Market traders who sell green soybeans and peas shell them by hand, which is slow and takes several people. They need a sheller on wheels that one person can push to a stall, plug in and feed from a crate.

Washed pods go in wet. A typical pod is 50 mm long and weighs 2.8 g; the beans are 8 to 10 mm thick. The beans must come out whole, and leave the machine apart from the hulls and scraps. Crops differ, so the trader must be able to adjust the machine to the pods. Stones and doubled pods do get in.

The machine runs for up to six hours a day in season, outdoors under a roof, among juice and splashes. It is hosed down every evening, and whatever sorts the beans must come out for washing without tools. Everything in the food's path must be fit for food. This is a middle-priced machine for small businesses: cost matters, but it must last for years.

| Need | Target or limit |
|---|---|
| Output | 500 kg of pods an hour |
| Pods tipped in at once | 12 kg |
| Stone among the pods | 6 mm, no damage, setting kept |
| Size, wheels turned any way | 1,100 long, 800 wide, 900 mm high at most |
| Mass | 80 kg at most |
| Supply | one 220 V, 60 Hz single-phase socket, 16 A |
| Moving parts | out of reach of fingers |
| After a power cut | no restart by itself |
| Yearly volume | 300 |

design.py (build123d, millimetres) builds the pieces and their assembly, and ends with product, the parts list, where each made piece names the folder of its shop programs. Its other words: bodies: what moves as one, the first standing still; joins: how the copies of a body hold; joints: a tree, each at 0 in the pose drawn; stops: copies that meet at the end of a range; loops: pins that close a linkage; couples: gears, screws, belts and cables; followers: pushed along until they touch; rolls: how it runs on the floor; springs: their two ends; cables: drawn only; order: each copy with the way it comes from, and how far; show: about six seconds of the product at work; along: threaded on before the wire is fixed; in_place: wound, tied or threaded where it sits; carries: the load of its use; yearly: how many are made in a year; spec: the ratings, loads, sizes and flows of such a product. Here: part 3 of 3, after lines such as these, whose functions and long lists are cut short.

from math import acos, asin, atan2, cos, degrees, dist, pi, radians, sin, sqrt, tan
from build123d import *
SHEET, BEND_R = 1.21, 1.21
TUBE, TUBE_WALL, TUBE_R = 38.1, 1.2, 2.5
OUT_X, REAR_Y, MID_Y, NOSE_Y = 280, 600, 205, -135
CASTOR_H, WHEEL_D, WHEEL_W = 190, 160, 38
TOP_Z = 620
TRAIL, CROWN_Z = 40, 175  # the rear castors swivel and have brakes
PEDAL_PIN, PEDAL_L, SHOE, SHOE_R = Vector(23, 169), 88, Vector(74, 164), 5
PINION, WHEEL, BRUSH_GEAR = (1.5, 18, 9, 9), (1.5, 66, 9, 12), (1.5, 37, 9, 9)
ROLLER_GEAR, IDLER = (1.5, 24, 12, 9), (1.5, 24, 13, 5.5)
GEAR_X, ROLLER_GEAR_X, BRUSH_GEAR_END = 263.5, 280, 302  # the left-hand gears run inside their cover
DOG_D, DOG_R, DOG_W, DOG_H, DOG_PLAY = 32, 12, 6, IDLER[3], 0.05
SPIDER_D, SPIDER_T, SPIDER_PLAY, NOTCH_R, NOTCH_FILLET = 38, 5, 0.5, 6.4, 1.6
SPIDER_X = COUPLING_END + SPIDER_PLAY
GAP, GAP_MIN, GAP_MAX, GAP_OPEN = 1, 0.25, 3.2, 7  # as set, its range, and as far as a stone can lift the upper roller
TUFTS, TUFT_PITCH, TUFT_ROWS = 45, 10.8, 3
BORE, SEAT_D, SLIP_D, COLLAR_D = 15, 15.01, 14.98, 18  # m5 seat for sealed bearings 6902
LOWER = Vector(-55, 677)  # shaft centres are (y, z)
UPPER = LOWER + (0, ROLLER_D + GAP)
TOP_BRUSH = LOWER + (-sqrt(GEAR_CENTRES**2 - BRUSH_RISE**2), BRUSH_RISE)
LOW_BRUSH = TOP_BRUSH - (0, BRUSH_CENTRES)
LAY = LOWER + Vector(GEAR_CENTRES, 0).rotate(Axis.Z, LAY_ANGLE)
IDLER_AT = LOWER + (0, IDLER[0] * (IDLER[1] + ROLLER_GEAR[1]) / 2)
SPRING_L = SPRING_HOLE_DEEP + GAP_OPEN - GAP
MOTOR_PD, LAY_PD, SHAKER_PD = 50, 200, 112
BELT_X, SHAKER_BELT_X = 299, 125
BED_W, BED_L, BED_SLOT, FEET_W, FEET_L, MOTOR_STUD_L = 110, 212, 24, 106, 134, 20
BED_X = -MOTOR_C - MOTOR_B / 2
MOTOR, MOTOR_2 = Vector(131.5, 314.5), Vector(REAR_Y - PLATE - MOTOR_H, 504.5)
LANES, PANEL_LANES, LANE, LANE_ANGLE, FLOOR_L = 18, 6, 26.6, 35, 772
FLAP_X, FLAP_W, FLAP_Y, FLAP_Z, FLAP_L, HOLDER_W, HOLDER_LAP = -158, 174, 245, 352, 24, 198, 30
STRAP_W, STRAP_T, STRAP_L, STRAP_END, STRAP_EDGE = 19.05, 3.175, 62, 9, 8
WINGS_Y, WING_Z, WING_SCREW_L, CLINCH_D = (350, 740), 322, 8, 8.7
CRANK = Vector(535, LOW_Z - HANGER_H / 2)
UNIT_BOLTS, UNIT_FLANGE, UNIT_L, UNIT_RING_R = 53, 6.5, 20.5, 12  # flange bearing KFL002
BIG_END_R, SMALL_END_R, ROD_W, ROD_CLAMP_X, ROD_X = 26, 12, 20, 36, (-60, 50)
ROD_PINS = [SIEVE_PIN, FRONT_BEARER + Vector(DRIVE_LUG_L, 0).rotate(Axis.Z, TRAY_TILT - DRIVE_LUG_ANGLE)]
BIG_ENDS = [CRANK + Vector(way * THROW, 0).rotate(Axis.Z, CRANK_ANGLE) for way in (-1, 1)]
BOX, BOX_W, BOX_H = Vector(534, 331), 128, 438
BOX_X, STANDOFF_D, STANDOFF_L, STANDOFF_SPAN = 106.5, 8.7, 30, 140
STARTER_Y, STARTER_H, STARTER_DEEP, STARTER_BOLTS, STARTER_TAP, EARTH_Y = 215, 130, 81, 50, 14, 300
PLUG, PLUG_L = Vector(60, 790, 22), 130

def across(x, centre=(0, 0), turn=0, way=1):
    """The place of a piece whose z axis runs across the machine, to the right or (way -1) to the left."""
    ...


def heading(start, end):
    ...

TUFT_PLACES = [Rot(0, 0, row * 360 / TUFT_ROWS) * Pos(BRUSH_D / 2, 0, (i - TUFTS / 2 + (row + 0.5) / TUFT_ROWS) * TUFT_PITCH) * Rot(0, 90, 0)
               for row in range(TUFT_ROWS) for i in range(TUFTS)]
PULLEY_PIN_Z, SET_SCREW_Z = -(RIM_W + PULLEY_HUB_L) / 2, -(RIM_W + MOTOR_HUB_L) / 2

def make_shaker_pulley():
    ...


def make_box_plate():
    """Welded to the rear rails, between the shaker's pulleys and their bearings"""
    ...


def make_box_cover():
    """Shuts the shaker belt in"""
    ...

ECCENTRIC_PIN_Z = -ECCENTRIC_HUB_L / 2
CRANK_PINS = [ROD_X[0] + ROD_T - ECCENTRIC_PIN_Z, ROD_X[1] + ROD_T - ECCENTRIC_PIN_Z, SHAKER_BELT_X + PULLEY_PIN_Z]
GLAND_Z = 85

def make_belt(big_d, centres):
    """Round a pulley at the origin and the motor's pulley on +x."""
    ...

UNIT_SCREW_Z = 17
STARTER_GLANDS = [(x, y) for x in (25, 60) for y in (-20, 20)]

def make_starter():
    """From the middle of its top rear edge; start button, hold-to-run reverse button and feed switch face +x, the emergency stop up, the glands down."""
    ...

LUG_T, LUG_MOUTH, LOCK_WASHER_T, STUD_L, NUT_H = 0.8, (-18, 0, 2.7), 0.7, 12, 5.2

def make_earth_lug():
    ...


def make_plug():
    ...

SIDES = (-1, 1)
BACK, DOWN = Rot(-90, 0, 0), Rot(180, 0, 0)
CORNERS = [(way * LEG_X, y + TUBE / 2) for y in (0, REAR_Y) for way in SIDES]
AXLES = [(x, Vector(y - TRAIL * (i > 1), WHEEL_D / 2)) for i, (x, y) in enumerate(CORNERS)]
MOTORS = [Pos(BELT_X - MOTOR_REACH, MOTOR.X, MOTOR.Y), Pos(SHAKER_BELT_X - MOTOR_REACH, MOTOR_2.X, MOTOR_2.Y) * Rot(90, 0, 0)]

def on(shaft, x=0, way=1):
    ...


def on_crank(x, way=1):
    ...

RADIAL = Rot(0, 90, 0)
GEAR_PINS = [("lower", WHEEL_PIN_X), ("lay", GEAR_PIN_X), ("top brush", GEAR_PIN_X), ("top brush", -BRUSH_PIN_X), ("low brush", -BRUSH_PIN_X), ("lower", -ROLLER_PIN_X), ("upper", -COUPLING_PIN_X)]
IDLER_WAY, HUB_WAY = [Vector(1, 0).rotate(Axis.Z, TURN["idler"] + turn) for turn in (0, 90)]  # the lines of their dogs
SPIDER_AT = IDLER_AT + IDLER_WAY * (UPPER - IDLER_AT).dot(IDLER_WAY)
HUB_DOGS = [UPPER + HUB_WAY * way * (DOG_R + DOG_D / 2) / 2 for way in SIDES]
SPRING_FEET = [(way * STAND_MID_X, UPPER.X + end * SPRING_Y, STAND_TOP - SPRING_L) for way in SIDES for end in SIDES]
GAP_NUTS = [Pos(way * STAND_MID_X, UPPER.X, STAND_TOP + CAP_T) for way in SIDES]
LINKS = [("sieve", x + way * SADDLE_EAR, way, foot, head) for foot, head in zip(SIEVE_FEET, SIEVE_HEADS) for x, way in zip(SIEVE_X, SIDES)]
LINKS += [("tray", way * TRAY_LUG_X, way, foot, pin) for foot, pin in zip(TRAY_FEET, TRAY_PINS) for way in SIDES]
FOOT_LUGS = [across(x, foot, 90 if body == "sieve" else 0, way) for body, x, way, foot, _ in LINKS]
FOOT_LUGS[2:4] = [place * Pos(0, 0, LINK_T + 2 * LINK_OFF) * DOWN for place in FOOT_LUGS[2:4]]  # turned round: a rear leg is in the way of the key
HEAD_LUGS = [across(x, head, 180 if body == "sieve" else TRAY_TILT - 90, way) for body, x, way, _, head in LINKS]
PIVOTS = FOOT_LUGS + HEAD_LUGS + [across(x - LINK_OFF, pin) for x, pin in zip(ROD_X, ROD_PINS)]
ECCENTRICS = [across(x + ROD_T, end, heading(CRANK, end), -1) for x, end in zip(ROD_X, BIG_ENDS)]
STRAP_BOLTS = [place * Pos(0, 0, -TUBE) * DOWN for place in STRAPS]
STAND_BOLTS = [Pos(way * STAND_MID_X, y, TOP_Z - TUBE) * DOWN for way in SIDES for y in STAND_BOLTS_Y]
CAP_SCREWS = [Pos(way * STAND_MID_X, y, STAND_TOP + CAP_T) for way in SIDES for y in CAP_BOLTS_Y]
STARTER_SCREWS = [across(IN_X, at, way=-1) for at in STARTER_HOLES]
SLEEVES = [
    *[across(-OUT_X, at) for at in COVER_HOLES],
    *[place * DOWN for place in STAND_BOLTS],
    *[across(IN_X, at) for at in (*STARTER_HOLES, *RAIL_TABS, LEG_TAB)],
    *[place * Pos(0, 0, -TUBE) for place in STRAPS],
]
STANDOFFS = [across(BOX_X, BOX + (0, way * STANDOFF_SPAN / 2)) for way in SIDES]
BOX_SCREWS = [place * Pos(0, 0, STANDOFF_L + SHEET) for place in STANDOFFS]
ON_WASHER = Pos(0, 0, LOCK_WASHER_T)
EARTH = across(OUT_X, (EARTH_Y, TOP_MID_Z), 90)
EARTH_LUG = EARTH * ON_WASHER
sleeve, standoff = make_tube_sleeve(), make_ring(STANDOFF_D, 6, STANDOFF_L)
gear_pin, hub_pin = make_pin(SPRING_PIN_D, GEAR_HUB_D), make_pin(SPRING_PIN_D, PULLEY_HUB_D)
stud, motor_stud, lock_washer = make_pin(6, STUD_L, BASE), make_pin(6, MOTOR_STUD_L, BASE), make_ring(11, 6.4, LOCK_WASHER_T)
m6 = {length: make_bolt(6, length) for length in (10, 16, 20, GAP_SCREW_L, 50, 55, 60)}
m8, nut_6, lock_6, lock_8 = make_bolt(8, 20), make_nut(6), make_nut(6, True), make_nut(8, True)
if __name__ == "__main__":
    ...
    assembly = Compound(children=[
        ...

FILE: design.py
        on_crank(SHAKER_BELT_X) * make_shaker_pulley(),  # Shaker pulley-1
        across(SHAKER_BELT_X, CRANK, heading(CRANK, MOTOR_2)) * make_belt(SHAKER_PD, (MOTOR_2 - CRANK).length),  # Shaker belt-1
        *[place * RADIAL * hub_pin for place in (*[e * Pos(0, 0, ECCENTRIC_PIN_Z) for e in ECCENTRICS], on_crank(CRANK_PINS[2]), on("lay", BELT_X - PULLEY_PIN_Z))],  # Hub pin
        across(BOX_X, BOX) * make_box_plate(),  # Box plate-1
        *[place * standoff for place in STANDOFFS],  # Standoff
        across(BOX_X + STANDOFF_L + SHEET, BOX, way=-1) * make_box_cover(),  # Box cover-1
        *[place * ON_WASHER * m6[10] for place in BOX_SCREWS],  # Box screw
        *[place * m6[50] for place in STRAP_BOLTS],  # Frame bolt
        *[place * Pos(0, 0, -STRAP_T - TUBE) * DOWN * lock_6 for place in STRAP_BOLTS],  # Frame nut

        EARTH * stud,  # Earth stud-1
        EARTH * lock_washer,  # Earth lock washer-1
        *[place * lock_washer for place in STAND_BOLTS + CAP_SCREWS + BOX_SCREWS + STARTER_SCREWS],  # Lock washer
        EARTH_LUG * make_earth_lug(),  # Earth lug-1
        EARTH_LUG * Pos(0, 0, LUG_T) * nut_6,  # Earth nut-1
        Pos(OUT_X, STARTER_Y, TOP_Z) * make_starter(),  # Starter-1
        *[place * ON_WASHER * m6[50] for place in STARTER_SCREWS],  # Starter bolt
        Pos(PLUG) * Rot(90, 0, 0) * make_plug(),  # Plug-1
    ])


# Product

def copies(name, *numbers):
    return [f"{name}-{n}" for n in numbers]


def every(name, count, first=1):
    return copies(name, *range(first, first + count))


def made(material, finish, *names, **more):
    return {name: {"folder": name.lower().replace(" ", "_"), "material": material, "finish": finish, **more} for name in names}


def bought(what, *names, **more):
    return {name: {"bought": what, **more} for name in names}


def stainless(what, *names, **more):
    return bought(what, *names, finish="stainless steel", material=STAINLESS, **more)


def put(names, way=(0, 0, 1), travel=900):
    return {"put": names if isinstance(names, list) else [names], "from": list(way), "travel": travel}


def lead(names, *moves):
    return {"put": names if isinstance(names, list) else [names], "path": [list(move) for move in moves]}


def group(name, steps, *moves):
    return [{"group": name, "steps": steps}, lead("@" + name, *moves or [(0, 0, 900)])]


def hinge(name, on_body, centre, x=0, **more):
    return {"name": name, "type": "hinge", "on": on_body, "moves": name, "at": [x, centre.X, centre.Y], "axis": [1, 0, 0], **more}


def gap_nut(name, place, turns, **more):
    return {"name": name, "type": "screw", "on": "gap", "moves": name, "at": list(place.position), "axis": [0, 0, 1], "pitch": 1, "range": turns, **more}


def pivot(body, other, centre, x):
    return {"between": [body, other], "at": [x, centre.X, centre.Y], "axis": [1, 0, 0]}


def thread(male, d, pitch, start, end):
    return {"male": male, "d": d, "pitch": pitch, "from": list(start), "to": list(end)}


def cable(d, finish, *points):
    return {"d": d, "finish": finish, "through": [["frame", list(at), list(way)] for at, way in points]}


def outward(place):
    return Plane(place).z_dir


STAINLESS = "stainless steel 304"
CASTOR = "rigid castor 160 x 38, plate 114 x 100"
SWIVEL_CASTOR = "swivel castor 160 x 38 with wheel and swivel brake, plate 114 x 100"
MOTOR_TYPE = "motor IEC 71 B3, single phase 220 V 60 Hz 550 W, 1700 r/min, reversible, IP55, with hand-reset thermal cut-out, at most 185 high, 145 wide and 250 long"
STARTER_TYPE = "starter for two motors, 220 V 10 A IP55, with start, feed and emergency stop switch, a spring-return (hold-to-run) reverse button that works only from rest, no-volt release, fuse and a hand-reset 4 A overload relay for each motor"
LEFT, RIGHT, FRONT, REAR, BELOW, ABOVE = (-1, 0, 0), (1, 0, 0), (0, -1, 0), (0, 1, 0), (0, 0, -1), (0, 0, 1)
ROW = TUFTS * TUFT_ROWS
SHAFTS = {"lower": "Lower core-1", "upper": "Upper core-1", "lay": "Layshaft-1", "top brush": "Upper brush shaft-1", "low brush": "Lower brush shaft-1"}
SHAFT_GEARS = ["Gear wheel-1", "Pinion-1", "Pinion-2", "Brush gear-1", "Brush gear-2", "Roller gear-1", "Coupling hub-1"]
WHEELS = every("Castor wheel", 2) + every("Swivel wheel", 2)
LEGS, TOP_RAILS = ["Leg-1", "Guard leg-1", "Leg-2", "Leg-3"], ["Left top rail-1", "Right top rail-1"]
BLOCKS, ROD_NAMES = every("Bearing block", 2), ["Sieve rod-1", "Tray rod-1"]
FUNNEL_STRAPS = ["Left funnel strap-1", "Right funnel strap-1"]
TRAY_WALLS = ["Left tray side-1", "Right tray side-1", "Tray back-1"]
FLOORS, DIVIDERS = every("Lane floor", 3), [f"{('Short', 'Long')[i % 2]} divider-{i // 2 + 1}" for i in range(LANES - 1)]
LUG_SEATS = [*copies("Cross rail", 2, 2, 3, 3), "Funnel rail-1", "Funnel rail-1", *copies("Cross rail", 5, 5), *copies("Sieve saddle", 1, 1, 2, 2), *copies("Tray bearer", 1, 1, 2, 2)]
SLEEVE_SEATS = [*TOP_RAILS[:1] * 4, *TOP_RAILS[1:] * 6, "Guard leg-1", "Funnel rail-1", "Funnel rail-1"]
HAND, GAP_TURNS = ("left", "right"), [360 * (GAP - gap) for gap in (GAP_MAX, GAP_MIN)]
LOCK_TURNS = [GAP_TURNS[0], GAP_TURNS[1] + 180]
SHOE_ARM, PEDAL_ARM = SHOE - PEDAL_PIN, Vector(TRAIL, WHEEL_D / 2) - PEDAL_PIN
PEDAL_TURN = abs(SHOE_ARM.get_angle(PEDAL_ARM)) - degrees(acos((SHOE_ARM.length**2 + PEDAL_ARM.length**2 - (WHEEL_D / 2 + SHOE_R)**2) / (2 * SHOE_ARM.length * PEDAL_ARM.length)))
GLANDS = [(OUT_X + x, STARTER_Y + y, TOP_Z - STARTER_H - 18) for x, y in STARTER_GLANDS]
MOTOR_GLANDS = [(place * Pos(BED_X + 65, 0, GLAND_Z)).position for place in MOTORS]

WELDS = [
    *[(LEGS[i], f"Foot plate-{i + 1}") for i in range(4)],
    *[(LEGS[i], rail) for i in range(4) for rail in (f"Side rail-{i % 2 + 1}", TOP_RAILS[i % 2])],
    *[("Cross rail-1", leg) for leg in LEGS[:2]],
    *[("Cross rail-2", rail) for rail in every("Side rail", 2)],
    *[(rail, leg) for rail in copies("Cross rail", 3, 4) for leg in LEGS[2:]],
    *[(rail, top) for rail in ("Cross rail-5", "Funnel rail-1") for top in TOP_RAILS],
    *[(piece, rail) for piece in ("Deck-1", *every("Motor cheek", 2)) for rail in copies("Cross rail", 1, 2)],
    *zip(every("Cover seat", 2), copies("Cross rail", 1, 2)),
    *zip(every("Cover stud", 3), [*every("Cover seat", 2), "Motor cover back-1"]),
    *[(piece, "Motor floor-1") for piece in every("Motor stud", 4) + every("Motor rib", 2)],
    *[("Motor bed-1", rail) for rail in copies("Cross rail", 4, 5)],
    *[(hanger, "Cross rail-3") for hanger in every("Hanger", 2)],
    *[("Box plate-1", rail) for rail in copies("Cross rail", 3, 4)],
    *zip(every("Tube sleeve", len(SLEEVES)), SLEEVE_SEATS),
    ("Earth stud-1", "Right top rail-1"),
    *zip(every("Sieve foot lug", 4) + every("Tray foot lug", 4) + every("Link lug", 8), LUG_SEATS),
    *zip(FLOORS, FLOORS[1:]),
    *zip(TRAY_WALLS[:2], FLOORS[::2]),
    *[(piece, floor) for piece in ("Tray back-1", *every("Tray bearer", 2)) for floor in FLOORS],
    *[(divider, FLOORS[i // PANEL_LANES]) for i, divider in enumerate(DIVIDERS)],
    *[(side, piece) for side in TRAY_WALLS[:2] for piece in ("Tray back-1", *every("Tray bearer", 2))],
    ("Drive lug-1", "Tray bearer-1"),
    *[(piece, "Sieve pan-1") for piece in ("Pan end-1", "Sieve fin-1", *every("Sieve saddle", 2))],
    *[(saddle, "Sieve fin-1") for saddle in every("Sieve saddle", 2)],
    *[(piece, "Funnel-1") for piece in (*FUNNEL_STRAPS, "Flap holder-1")],
    ("Cover bracket-1", "Gear cover-1"),
    *[(piece, "Guard rim-1") for piece in ("Guard face-1", *every("Guard tab", 3))],
    ("Gear shroud-1", "Guard back-1"),
]
PRESSES = [
    *zip(every("End cap", 4), TOP_RAILS * 2),
    *zip(every("Standoff", 2), ["Box plate-1"] * 2),
    *zip(every("Screen nut", 4), ["Screen-1"] * 4),
    *zip(every("Bush", 18), every("Link", 8) * 2 + ROD_NAMES),
    ("Idler bush-1", "Idler-1"),
    ("Idler post-1", "Idler plate-1"),
    *zip(every("Bearing inner ring", 10), [shaft for shaft in SHAFTS.values() for _ in SIDES]),
    *zip(every("Big end inner ring", 2), every("Eccentric", 2)),
    *zip(every("Big end outer ring", 2), ROD_NAMES),
    *zip(every("Gear pin", 7), SHAFT_GEARS),
    *zip(every("Gear pin", 7), [SHAFTS[shaft] for shaft, _ in GEAR_PINS]),
    *zip(every("Hub pin", 4), [*every("Eccentric", 2), "Shaker pulley-1", "Head pulley-1"]),
    *zip(every("Hub pin", 4), ["Eccentric shaft-1"] * 3 + ["Layshaft-1"]),
]
TUFT_SEATS = zip(every("Tuft", 2 * ROW), ["Upper brush shaft-1"] * ROW + ["Lower brush shaft-1"] * ROW)


def shaft_body(shaft):
    """A head shaft with its inner rings, gears and pins."""
    pins = [i for i, (name, _) in enumerate(GEAR_PINS) if name == shaft]
    return [SHAFTS[shaft], *every("Bearing inner ring", 2, 2 * list(SHAFTS).index(shaft) + 1), *[SHAFT_GEARS[i] for i in pins], *[f"Gear pin-{i + 1}" for i in pins]]


def bearing(n):
    return [f"Bearing inner ring-{n}", f"Bearing outer ring-{n}"]


def shaft_steps(shaft, first):
    """A head shaft takes its cover or its tufts, then its bearings."""
    n = 2 * list(SHAFTS).index(shaft) + 1
    return [put(SHAFTS[shaft]), *first, put(bearing(n), LEFT, 80), put(bearing(n + 1), RIGHT, 80)]


def tuft_steps(shaft, first):
    return [put(every("Tuft", TUFTS, first + row * TUFTS), outward(on(shaft) * TUFT_PLACES[row * TUFTS]), 40) for row in range(TUFT_ROWS)]


def gear_steps(*numbers, pin_way=1, pin_travel=24):
    """Each gear is slid on and pinned."""
    return [step for i in numbers for shaft, x in [GEAR_PINS[i]]
            for step in (put(SHAFT_GEARS[i], RIGHT if x > 0 else LEFT, 60), put(f"Gear pin-{i + 1}", outward(on(shaft) * RADIAL) * pin_way, pin_travel))]


def pivots(*numbers):
    return copies("Shoulder screw", *numbers) + copies("Shoulder nut", *numbers)


def link_steps(n):
    """A link takes its bushes, and is hung on the sieve or the tray."""
    out = outward(HEAD_LUGS[n - 1])
    bushes = [put(f"Bush-{i}", -outward(PIVOTS[i - 1]), 20) for i in (n, n + 8)]
    return [*group(f"link {n}", [put(f"Link-{n}"), *bushes], out * 200), put(f"Shoulder nut-{n + 8}", FRONT if n < 5 else BELOW, 40), put(f"Shoulder screw-{n + 8}", out, 25)]


def foot_steps(n, *way_out):
    """A link's foot is screwed to the frame."""
    out = outward(FOOT_LUGS[n - 1])
    return [lead(f"Shoulder screw-{n}", out * 22, *way_out), lead(f"Shoulder nut-{n}", out * -9, *way_out)]


product = {
    "name": "Pod sheller",
    "yearly": 300,
    "pieces": {
        **made(STAINLESS, "stainless steel", "Leg", "Guard leg", "Side rail", "Cross rail", "Funnel rail", "Left top rail", "Right top rail", "Tube sleeve", "Foot plate", "Deck", "Motor bed", "Motor floor",
               "Motor rib", "Motor cheek", "Cover seat", "Hanger", "Link lug", "Link", "Motor cover", "Motor cover back", "Guard rim", "Guard face", "Guard tab", "Gear cover", "Cover bracket", "Box plate", "Box cover",
               "Lane floor", "Left tray side", "Right tray side", "Tray back", "Short divider", "Long divider", "Tray bearer", "Drive lug", "Funnel", "Left funnel strap", "Right funnel strap",
               "Flap holder", "Sieve pan", "Pan end", "Sieve saddle", "Screen", "Sieve fin", "Eccentric", "Top bar", "Idler plate", "Plate pillar", "Sieve foot lug", "Tray foot lug",
               "Left stand", "Right stand", "Foot bar"),
        **made(STAINLESS, "stainless steel", "Block spring"),  # hard-drawn spring wire of this grade
        **made(STAINLESS, "chrome", "Upper brush shaft", "Lower brush shaft"),  # polished, not plated
        **made("stainless steel 420", "stainless steel", "Lower core", "Upper core", "Layshaft", "Eccentric shaft", "Idler post"),  # the bar is bought quenched and tempered
        **made("mild steel S235", "black paint", "Sieve rod", "Tray rod"),
        **made("alloy steel 42CrMo4", "blackened steel", "Gear wheel", "Pinion", "Brush gear", "Roller gear", "Idler", "Coupling hub"),
        **made("phosphor bronze", "bronze", "Coupling spider"),
        **made("aluminium 6061-T6", "black anodised aluminium", "Bearing block", "Motor pulley", "Head pulley", "Shaker pulley"),
        **made("aluminium 5052-H32", "black paint", "Guard back", "Gear shroud", "Gear back"),
        **made("silicone", "#4a2c26 plastic", "Roller cover"),  # food-grade rubber, 70 Shore A
        **bought(CASTOR, "Castor fork", finish="zinc steel", material="mild steel S235", grams=550),
        **bought(CASTOR, "Castor wheel", finish="#c9c9a6 plastic", material="PA6", grams=400),
        **bought(SWIVEL_CASTOR, "Swivel plate", "Swivel fork", finish="zinc steel", material="mild steel S235", grams=330),
        **bought(SWIVEL_CASTOR, "Brake pedal", finish="zinc steel", material="mild steel S235", grams=70),
        **bought(SWIVEL_CASTOR, "Swivel wheel", finish="#c9c9a6 plastic", material="PA6", grams=400),
        **bought(MOTOR_TYPE, "Motor", finish="#1c2030 paint", material="aluminium A380", grams=7500),
        **bought(MOTOR_TYPE, "Motor shaft", finish="steel", material="steel C45"),
        **stainless("flange bearing KFL002, stainless", "Flange housing"),
        **bought("flange bearing KFL002, stainless", "Flange ring", finish="stainless steel", material="stainless steel 420",
                 threads=[thread(False, 4, 0.7, (UNIT_RING_R, 0, UNIT_SCREW_Z), (BORE / 2, 0, UNIT_SCREW_Z))]),
        **bought("BEARING 6902 2RS, stainless, sealed, with food grease", "Bearing inner ring", "Bearing outer ring", finish="stainless steel", material="stainless steel 420"),
        **bought("wave spring 27.5 x 23.5, free height 6, 40 N at 2.5", "Wave spring", finish="stainless steel", material="stainless spring steel 301"),
        **bought("oiled plain bearing ISO 2795 12 x 15 x 12", "Idler bush", finish="bronze", material="sintered bronze"),
        **bought("BEARING 6805 2RS, stainless, sealed, with food grease", "Big end inner ring", "Big end outer ring", finish="stainless steel", material="stainless steel 420"),
        **bought("V belt XPZ 1150", "Head belt", finish="black rubber", material="rubber"),
        **bought("V belt XPZ 912", "Shaker belt", finish="black rubber", material="rubber"),
        **bought("nylon bristle tuft 4 x 25", "Tuft", finish="#eeeadc plastic", material="PA6"),
        **bought("flanged plain bearing 8 x 10 x 9.5", "Bush", finish="#8a8668 plastic", material="acetal (POM)"),
        **bought("push-on edge trim 5 x 12.5", "Edge trim", finish="#d8362c plastic", material="silicone"),
        **bought(f"push-on edge seal 5 x 12.5 with a lip of {FLAP_L}", "Flap", finish="#3a3c3e plastic", material="silicone"),
        **bought("spring pin ISO 8752 5 x 22", "Gear pin", finish="stainless steel", material="stainless steel 420"),
        **bought("spring pin ISO 8752 5 x 28", "Hub pin", finish="stainless steel", material="stainless steel 420"),
        **bought(STARTER_TYPE, "Starter", finish="#26282a plastic", material="ABS V0", grams=600,
                 threads=[thread(False, 6, 1, (0, way * STARTER_BOLTS / 2, -TUBE / 2), (STARTER_TAP, way * STARTER_BOLTS / 2, -TUBE / 2)) for way in SIDES]),
        **bought("mains plug with earth and 30 mA residual-current trip, 250 V 16 A", "Plug", finish="black plastic", material="PC V0", grams=160),  # it carries 16 A, and trips at a leak of 30 mA
        **bought("crimp ring terminal M6, 2.5 mm2", "Earth lug", finish="zinc steel", material="copper"),  # tinned
        **bought("ribbed tube insert 38 x 38", "End cap", finish="black plastic", material="LDPE"),
        **bought("STANDOFF M6x30", "Standoff", finish="stainless steel", material="stainless steel 420"),
        **bought("CLINCH M6", "Screen nut", finish="stainless steel", material="stainless steel 420"),
        **bought("serrated lock washer DIN 6798 A 6.4", "Lock washer", "Earth lock washer", finish="stainless steel", material="stainless spring steel 301"),
        **stainless("shoulder screw ISO 7379 8 x 10, M6", "Shoulder screw", threads=[thread(True, 6, 1, (0, 0, 0), (0, 0, -11))]),

        **stainless("weld stud ISO 13918 M6 x 12", "Earth stud", "Cover stud", threads=[thread(True, 6, 1, (0, 0, 0), (0, 0, STUD_L))]),
        **stainless("weld stud ISO 13918 M6 x 20", "Motor stud", threads=[thread(True, 6, 1, (0, 0, 0), (0, 0, MOTOR_STUD_L))]),
        **stainless("wing screw DIN 316 M6 x 8", "Wing screw", threads=[thread(True, 6, 1, (0, 0, 0), (0, 0, -WING_SCREW_L))]),
        **stainless("ISO4017 M8x45", "Idler bolt"),
        **stainless("ISO4017 M8x20", "Castor bolt"),
        **stainless("ISO4017 M6x10", "Box screw"),
        **stainless("ISO4017 M6x16", "Swing bolt"),
        **stainless("ISO4017 M6x20", "Motor bolt", "Flange bolt", "Top bar screw"),
        **stainless("ISO4017 M6x45", "Gap screw"),
        **stainless("ISO4017 M6x50", "Frame bolt", "Starter bolt"),
        **stainless("ISO4017 M6x55", "Guard bolt"),
        **stainless("ISO4017 M6x60", "Stand bolt"),
        **stainless("ISO4026 M4x4", "Ring screw"),

        **stainless("ISO4026 M4x6", "Pulley screw"),
        **stainless("ISO4032 M6", "Gap nut", "Gap lock nut", "Earth nut"),
        **stainless("ISO7040 M8", "Castor nut"),
        **stainless("ISO7040 M6", "Motor nut", "Cover nut", "Flange nut", "Frame nut", "Guard nut", "Shoulder nut", "Swing nut"),
    },
    # The motors, which are moved only to tighten their belts, count as part of the frame
    "bodies": {
        "frame": ["Leg-1"],
        **{f"wheel {n}": [wheel] for n, wheel in enumerate(WHEELS, 1)},
        **{f"swivel {n}": [f"Swivel fork-{n}"] for n in (1, 2)},
        **{f"brake {n}": [f"Brake pedal-{n}"] for n in (1, 2)},
        "head motor": ["Motor shaft-1", "Motor pulley-1", "Pulley screw-1"],
        "shaker motor": ["Motor shaft-2", "Motor pulley-2", "Pulley screw-2"],
        "layshaft": [*shaft_body("lay"), "Head pulley-1", "Hub pin-4"],
        "lower roller": [*shaft_body("lower"), "Roller cover-1"],
        "upper roller": [*shaft_body("upper"), "Roller cover-2"],
        "upper brush": shaft_body("top brush") + every("Tuft", ROW),
        "lower brush": shaft_body("low brush") + every("Tuft", ROW, ROW + 1),
        "upper idler": ["Idler-1", "Idler bush-1"],
        "spider": ["Coupling spider-1"],
        "gap": BLOCKS + copies("Bearing outer ring", 3, 4) + copies("Wave spring", 2, 6) + every("Gap screw", 2),
        **{f"{hand} nut": [f"Gap nut-{n}"] for n, hand in enumerate(HAND, 1)},
        **{f"{hand} lock": [f"Gap lock nut-{n}"] for n, hand in enumerate(HAND, 1)},
        "crank": ["Eccentric shaft-1", "Shaker pulley-1", *every("Hub pin", 3), *[c for name in ("Eccentric", "Big end inner ring", "Flange ring", "Ring screw") for c in every(name, 2)]],
        "sieve rod": ["Sieve rod-1", "Big end outer ring-1", "Bush-17"],
        "tray rod": ["Tray rod-1", "Big end outer ring-2", "Bush-18"],
        "sieve": ["Sieve pan-1", "Pan end-1", "Screen-1", "Sieve fin-1", "Edge trim-1", *every("Sieve saddle", 2), *every("Screen nut", 4), *every("Wing screw", 4),
                  *every("Link lug", 4), *pivots(9, 10, 11, 12, 17)],
        "tray": [*FLOORS, *TRAY_WALLS, *DIVIDERS, *every("Tray bearer", 2), "Drive lug-1", *every("Link lug", 4, 5), *pivots(13, 14, 15, 16, 18)],
        **{f"link {n}": [f"Link-{n}", *copies("Bush", n, n + 8)] for n in range(1, 9)},
    },
    "joins": [
        *[[a, b, "weld"] for a, b in WELDS],  # TIG; the studs are shot on with a stud gun
        *[[a, b, "press"] for a, b in PRESSES],
        *[[a, b, "glue"] for a, b in TUFT_SEATS],  # set in food-grade epoxy
        ["Roller cover-1", "Lower core-1", "overmould"],  # cured on the blasted and primed core
        ["Roller cover-2", "Upper core-1", "overmould"],
        ["Edge trim-1", "Sieve pan-1", "clamp"],
        ["Flap-1", "Flap holder-1", "clamp"],
    ],
    "joints": [
        *[{"name": f"swivel {n}", "type": "hinge", "on": "frame", "moves": f"swivel {n}", "at": [x, y, CROWN_Z], "axis": [0, 0, 1]} for n, (x, y) in enumerate(CORNERS[2:], 1)],
        *[hinge(f"wheel {n}", body, axle, x) for n, (body, (x, axle)) in enumerate(zip(("frame", "frame", "swivel 1", "swivel 2"), AXLES), 1)],
        *[hinge(f"brake {n}", f"swivel {n}", Vector(y - PEDAL_PIN.X, PEDAL_PIN.Y), x, range=[0, PEDAL_TURN], holds_by=[f"Brake pedal-{n}", f"Swivel fork-{n}"])
          for n, (x, y) in enumerate(CORNERS[2:], 1)],
        hinge("head motor", "frame", MOTOR, BELT_X),
        hinge("layshaft", "frame", LAY),
        hinge("lower roller", "frame", LOWER),
        hinge("upper brush", "frame", TOP_BRUSH),
        hinge("lower brush", "frame", LOW_BRUSH),
        hinge("upper idler", "frame", IDLER_AT, -ROLLER_GEAR_X),
        {"name": "spider", "type": "slide", "on": "upper idler", "moves": "spider", "at": [-SPIDER_X, SPIDER_AT.X, SPIDER_AT.Y], "axis": [0, IDLER_WAY.X, IDLER_WAY.Y]},
        {"name": "gap", "type": "slide", "on": "frame", "moves": "gap", "at": [0, UPPER.X, UPPER.Y], "axis": [0, 0, 1], "range": [GAP_MIN - GAP, GAP_OPEN - GAP]},
        hinge("upper roller", "gap", UPPER),
        *[gap_nut(f"{hand} nut", place, GAP_TURNS, after={"left lock": LOCK_TURNS[1], "right lock": LOCK_TURNS[1], **first}, holds_by=[f"Gap lock nut-{n}", f"Gap nut-{n}"])
          for n, hand, place, first in zip((1, 2), HAND, GAP_NUTS, ({"right nut": GAP_TURNS[1]}, {"left nut": GAP_TURNS[0]}))],
        *[gap_nut(f"{hand} lock", place, LOCK_TURNS, after={"left nut": GAP_TURNS[0], "right nut": GAP_TURNS[0]}) for hand, place in zip(HAND, GAP_NUTS)],
        hinge("shaker motor", "frame", MOTOR_2, SHAKER_BELT_X),
        hinge("crank", "frame", CRANK),
        *[hinge(name, "crank", end, x) for name, end, x in zip(("sieve rod", "tray rod"), BIG_ENDS, ROD_X)],
        *[hinge(f"link {n}", "frame", foot, x) for n, (_, x, _, foot, _) in enumerate(LINKS, 1)],
        *[hinge(body, f"link {n}", head, x) for n, (body, x, _, _, head) in enumerate(LINKS, 1) if n % 4 == 1],
    ],
    "loops": [
        *[pivot(f"link {n}", body, head, x) for n, (body, x, _, _, head) in enumerate(LINKS, 1) if n % 4 != 1],
        *[pivot(f"{body} rod", body, pin, x) for body, pin, x in zip(("sieve", "tray"), ROD_PINS, ROD_X)],
        *[{**pivot("spider", "upper roller", dog, -SPIDER_X - SPIDER_T / 2), "type": "slot", "along": [0, HUB_WAY.X, HUB_WAY.Y]} for dog in HUB_DOGS],
    ],
    "couples": [
        {"follows": "layshaft", "drive": "head motor", "between": ["Head pulley-1", "Motor pulley-1"], "belt": "Head belt-1"},
        {"follows": "lower roller", "drive": "layshaft", "ratio": -PINION[1] / WHEEL[1], "between": ["Gear wheel-1", "Pinion-1"]},
        {"follows": "upper idler", "drive": "lower roller", "ratio": -ROLLER_GEAR[1] / IDLER[1], "between": ["Idler-1", "Roller gear-1"]},
        {"follows": "upper brush", "drive": "lower roller", "ratio": -WHEEL[1] / PINION[1], "between": ["Pinion-2", "Gear wheel-1"]},
        {"follows": "lower brush", "drive": "upper brush", "ratio": -1, "between": ["Brush gear-2", "Brush gear-1"]},
        {"follows": "crank", "drive": "shaker motor", "between": ["Shaker pulley-1", "Motor pulley-2"], "belt": "Shaker belt-1"},
    ],
    "followers": [{"joint": "gap", "between": ["Gap nut-1", "Top bar-1"], "toward": -1}],
    "stops": [
        {"joint": "gap", "at": GAP_MIN - GAP, "between": ["Bearing block-1", "Left stand-1"]},
        {"joint": "gap", "at": GAP_OPEN - GAP, "between": ["Bearing block-1", "Top bar-1"]},
        *[{"joint": f"brake {n}", "at": PEDAL_TURN, "between": [f"Brake pedal-{n}", f"Swivel wheel-{n}"]} for n in (1, 2)],
    ],
    "springs": [{"copy": f"Block spring-{n}", "from": ["gap", [x, y, z]], "to": ["frame", [x, y, z + SPRING_L]]} for n, (x, y, z) in enumerate(SPRING_FEET, 1)],
    "rolls": {"along": [0, 1, 0], "wheels": [[f"wheel {n}", wheel] for n, wheel in enumerate(WHEELS, 1)]},
    # Gripped by glands: five cores to the head motor (both windings, to reverse it, and earth), three to the shaker and the plug; then the frame's earth wire
    "cables": [
        cable(10, "black rubber", (GLANDS[0], BELOW), ((268, 180, 425), (-0.3, -0.8, -0.5)), (MOTOR_GLANDS[0], LEFT)),
        cable(8, "black rubber", (GLANDS[1], BELOW), ((300, 325, 475), (0, 0.7, 0.7)), ((230, 425, 545), (-0.9, 0.4, 0)), (MOTOR_GLANDS[1], LEFT)),
        cable(8, "black rubber", (GLANDS[2], BELOW), ((300, 262, 380), (-0.4, 0.4, -0.8)), ((190, 380, 200), (-0.4, 0.3, -0.8)), ((90, 520, 25), (-0.4, 0.9, -0.2)), (PLUG - (0, PLUG_L, 0), REAR)),
        cable(3, "#9fb52a plastic", (GLANDS[3], BELOW), ((325, 290, 520), ABOVE), ((EARTH_LUG * Pos(LUG_MOUTH)).position, ABOVE)),
    ],
    "order": [
        put(LEGS),
        put(every("Side rail", 2)),
        put(every("Cross rail", 4)),
        put(TOP_RAILS),
        put(["Cross rail-5", "Funnel rail-1"]),
        *[put(f"Tube sleeve-{n}", outward(place), 45) for n, place in enumerate(SLEEVES, 1)],
        put("Earth stud-1", RIGHT, 20),
        put(every("Foot plate", 4) + every("Hanger", 2) + ["Deck-1"], BELOW, 60),
        put(every("Motor cheek", 2), ABOVE, 60),
        put(every("Cover seat", 2) + every("Sieve foot lug", 4), ABOVE, 100),
        put(every("Cover stud", 2), ABOVE, 40),
        put("Motor bed-1", FRONT, 100),
        *group("box plate", [put("Box plate-1"), put(every("Standoff", 2), LEFT, 40)], (0, -100, 0)),
        put(every("Tray foot lug", 4), REAR, 100),
        put(copies("End cap", 1, 2), FRONT, 30),
        put(copies("End cap", 3, 4), REAR, 30),
        *[step for n in (1, 2) for step in group(f"castor {n}", [put([f"Castor fork-{n}", f"Castor wheel-{n}"])], (0, 0, -60))],
        *[step for n in (1, 2) for step in group(f"swivel castor {n}", [put([f"Swivel plate-{n}", f"Swivel fork-{n}", f"Swivel wheel-{n}", f"Brake pedal-{n}"])], (0, 0, -60))],
        put(copies("Castor bolt", 1, 2, 3, 4, 6, 8), BELOW, 30),
        lead(copies("Castor bolt", 5, 7), (0, 0, -21), (0, -100, 0), (0, 0, -100)),
        put(every("Castor nut", 8), ABOVE, 25),
        *group("sieve", [
            put("Sieve pan-1"), put("Pan end-1"), put(every("Sieve saddle", 2), BELOW, 70), put("Sieve fin-1", BELOW, 30), put(every("Link lug", 4), FRONT, 30),
            *[step for n in range(1, 5) for step in link_steps(n)], put("Edge trim-1", ABOVE, 30)], (0, 0, 25), (0, 700, 0)),
        *[step for n in range(1, 5) for step in foot_steps(n, (0, -400 if n < 3 else 300, 0))],
        *group("motor floor", [put("Motor floor-1"), put(every("Motor rib", 2), BELOW, 30), put(every("Motor stud", 4))], (0, 0, 100), (0, 140, 0), (300, 0, 0)),
        put(every("Swing nut", 4), (0, 0.4, -0.9), 70),
        *[lead(every("Swing bolt", 2, n), (way * 20, 0, 0), (0, 0, -100)) for n, way in ((1, 1), (3, -1))],
        lead(["Motor-1", "Motor shaft-1"], (0, 0, 100), (0, 140, 0), (300, 0, 0)),
        lead(["Motor-2", "Motor shaft-2"], (0, -5, 0), (-450, 0, 0)),
        put(every("Motor bolt", 4), REAR, 30),
        put(every("Motor nut", 4), ABOVE, 12),
        put(every("Motor nut", 4, 5), FRONT, 10),
        put(every("Motor pulley", 2), RIGHT, 40),
        put(every("Pulley screw", 2), ABOVE, 20),  # with thread lock, onto the key
        *group("cover back", [put("Motor cover back-1"), put("Cover stud-3")], (0, 0, 13), (0, 30, 0), (300, 0, 0)),
        put("Cover nut-2", ABOVE, 20),
        *[step for n, way, move in ((1, LEFT, (0, 0, -200)), (2, RIGHT, (0, *list(ROD_PINS[1] - BIG_ENDS[1])[:2]))) for step in (
            put([f"Flange housing-{n}", f"Flange ring-{n}"], BELOW, 80),
            put(every("Flange nut", 2, 2 * n - 1), BELOW, 80),
            put(every("Flange bolt", 2, 2 * n - 1), -Vector(way), 25),
            *group(f"rod {n}", [put(ROD_NAMES[n - 1]), put([f"Big end inner ring-{n}", f"Big end outer ring-{n}"], RIGHT, 20), put(f"Eccentric-{n}", RIGHT, 20), put(f"Bush-{16 + n}", LEFT, 20)], move))],
        put("Eccentric shaft-1", RIGHT, 450),
        put("Shaker pulley-1", RIGHT, 40),
        put(every("Hub pin", 3), -outward(on_crank(0) * RADIAL), 150),
        lead(every("Ring screw", 2), outward(on_crank(0) * RADIAL) * 20, (0, -50, 0), (0, 0, -150)),  # with thread lock
        {"put": ["Shaker belt-1"], "in_place": "wound"},  # laid over the pulleys, then the motor is slid up in its slots
        put("Box cover-1", RIGHT, 60),
        put(every("Lock washer", 2, 9), RIGHT, 20),
        put(every("Box screw", 2), RIGHT, 20),
        put("Shoulder screw-17", RIGHT, 30),
        put("Shoulder nut-17", LEFT, 15),
        *group("funnel", [put("Funnel-1"), put(FUNNEL_STRAPS[0], LEFT, 30), put(FUNNEL_STRAPS[1], RIGHT, 30), put("Flap holder-1")], (0, 0, 3), (0, -400, 0)),
        put(copies("Frame nut", 1, 2), ABOVE, 200),
        put(copies("Frame bolt", 1, 2), REAR, 55),
        lead("Flap-1", (0, 0, -12), (0, 700, 0)),
        *group("screen", [put("Screen-1"), put(copies("Screen nut", 1, 3), RIGHT, 20), put(copies("Screen nut", 2, 4), LEFT, 20)], (0, 700, 0)),
        put(copies("Wing screw", 1, 3), LEFT, 20),
        lead(copies("Wing screw", 2, 4), (9, 0, 0), (0, 0, 30)),
        put(every("Foot bar", 2)),
        *group("head", [
            put("Left stand-1"),
            put(copies("Wave spring", 1, 3, 4, 5), RIGHT, 20),
            *group("lower roller", shaft_steps("lower", [put("Roller cover-1", RIGHT, 600)]), (80, 0, 0)),  # both covers are moulded in place, not slid on
            *group("layshaft", shaft_steps("lay", []), (80, 0, 0)),
            *group("upper brush", shaft_steps("top brush", tuft_steps("top brush", 1)), (80, 0, 0)),
            *group("lower brush", shaft_steps("low brush", tuft_steps("low brush", ROW + 1)), (80, 0, 0)),
            put("Right stand-1", RIGHT, 80),
            *group("upper roller", [*shaft_steps("upper", [put("Roller cover-2", RIGHT, 600)]), put("Wave spring-2", LEFT, 60), put("Wave spring-6", RIGHT, 60),
                                    put(BLOCKS[0], LEFT, 60), put(BLOCKS[1], RIGHT, 60)]),
            put(every("Block spring", 4)),
            put(every("Top bar", 2)),
            put(every("Lock washer", 4, 5)),
            put(every("Top bar screw", 4)),
            *[step for n in (1, 2) for step in group(f"gap screw {n}", [put(f"Gap screw-{n}"), put(f"Gap lock nut-{n}", BELOW, 45), put(f"Gap nut-{n}", BELOW, 45)])],  # thread lock in the block
            *gear_steps(0, 1, 2),
            *gear_steps(6, pin_travel=DOG_D),
        ]),
        put(every("Lock washer", 4), BELOW, 70),
        put(every("Stand bolt", 4), BELOW, 70),
        put("Gear back-1", LEFT, 60),
        put("Coupling spider-1", LEFT, 40),
        *gear_steps(5, pin_way=-1),
        *group("idler", [put("Idler-1"), put("Idler bush-1", LEFT, 30)], (-40, 0, 0)),
        put(every("Plate pillar", 2), LEFT, 40),
        *group("idler plate", [put("Idler plate-1"), put("Idler post-1", LEFT, 30)], (-40, 0, 0)),
        put(every("Idler bolt", 2), LEFT, 50),  # with thread lock
        *gear_steps(4, 3),  # all gears and the coupling are greased before their covers go on
        *group("guard back", [put("Guard back-1"), put("Gear shroud-1", LEFT, 30)], (100, 0, 0)),
        put("Head pulley-1", RIGHT, 60),
        put("Hub pin-4", outward(on("lay") * RADIAL), 30),
        {"put": ["Head belt-1"], "in_place": "wound"},  # laid over the pulleys, then the motor is swung down and clamped
        lead("Motor cover-1", (0, 0, 12.5), (0, -400, 0)),
        put(copies("Cover nut", 1, 3), ABOVE, 20),
        *group("tray", [
            *map(put, FLOORS), put(DIVIDERS), put(every("Tray bearer", 2), BELOW, 30), put(TRAY_WALLS[0], LEFT, 30), put(TRAY_WALLS[1], RIGHT, 30), put(TRAY_WALLS[2], REAR, 60),
            put("Drive lug-1", (0, 0.7, -0.7), 30), put(every("Link lug", 4, 5), BELOW, 30), *[step for n in range(5, 9) for step in link_steps(n)]]),
        *[step for n in range(5, 9) for step in foot_steps(n, (0, 100, 0), (0, 0, -90), (400 * LINKS[n - 1][2], 0, 0))],
        put("Shoulder screw-18", RIGHT, 30),
        put("Shoulder nut-18", LEFT, 15),
        *group("gear cover", [put("Gear cover-1"), put("Cover bracket-1", REAR, 30)], (-100, 0, 0)),
        put(copies("Guard bolt", 4, 5), LEFT, 60),
        lead(copies("Guard nut", 4, 5), (15, 0, 0), (0, -200, 0)),
        *group("guard", [put("Guard rim-1"), put("Guard face-1", RIGHT, 60), put(every("Guard tab", 3), LEFT, 30)], (100, 0, 0)),
        put(every("Guard bolt", 3), RIGHT, 60),
        lead(copies("Guard nut", 1, 3), (-15, 0, 0), (0, -200, 0)),
        lead("Guard nut-2", (-15, 0, 0), (0, 0, -100), (0, 150, 0), (200, 0, 0)),
        *[put(name, RIGHT, 30) for name in ("Earth lock washer-1", "Earth lug-1", "Earth nut-1")],
        put("Starter-1", RIGHT, 100),
        lead(every("Lock washer", 2, 11), (-10, 0, 0), (0, 0, -140), (300, 0, 0)),
        lead(every("Starter bolt", 2), (-55, 0, 0), (0, 0, -140), (300, 0, 0)),
        put("Plug-1", REAR, 300),
    ],
    "show": [{"move": {"head motor": -5280, "shaker motor": -5280}, "seconds": 6, "steady": True}],
    "carries": [{"on": FLOORS, "newtons": 118}],
    "spec": {"size": [680, 1000, 810], "grams": 72300, "volts": 220, "watts": 1100},
}
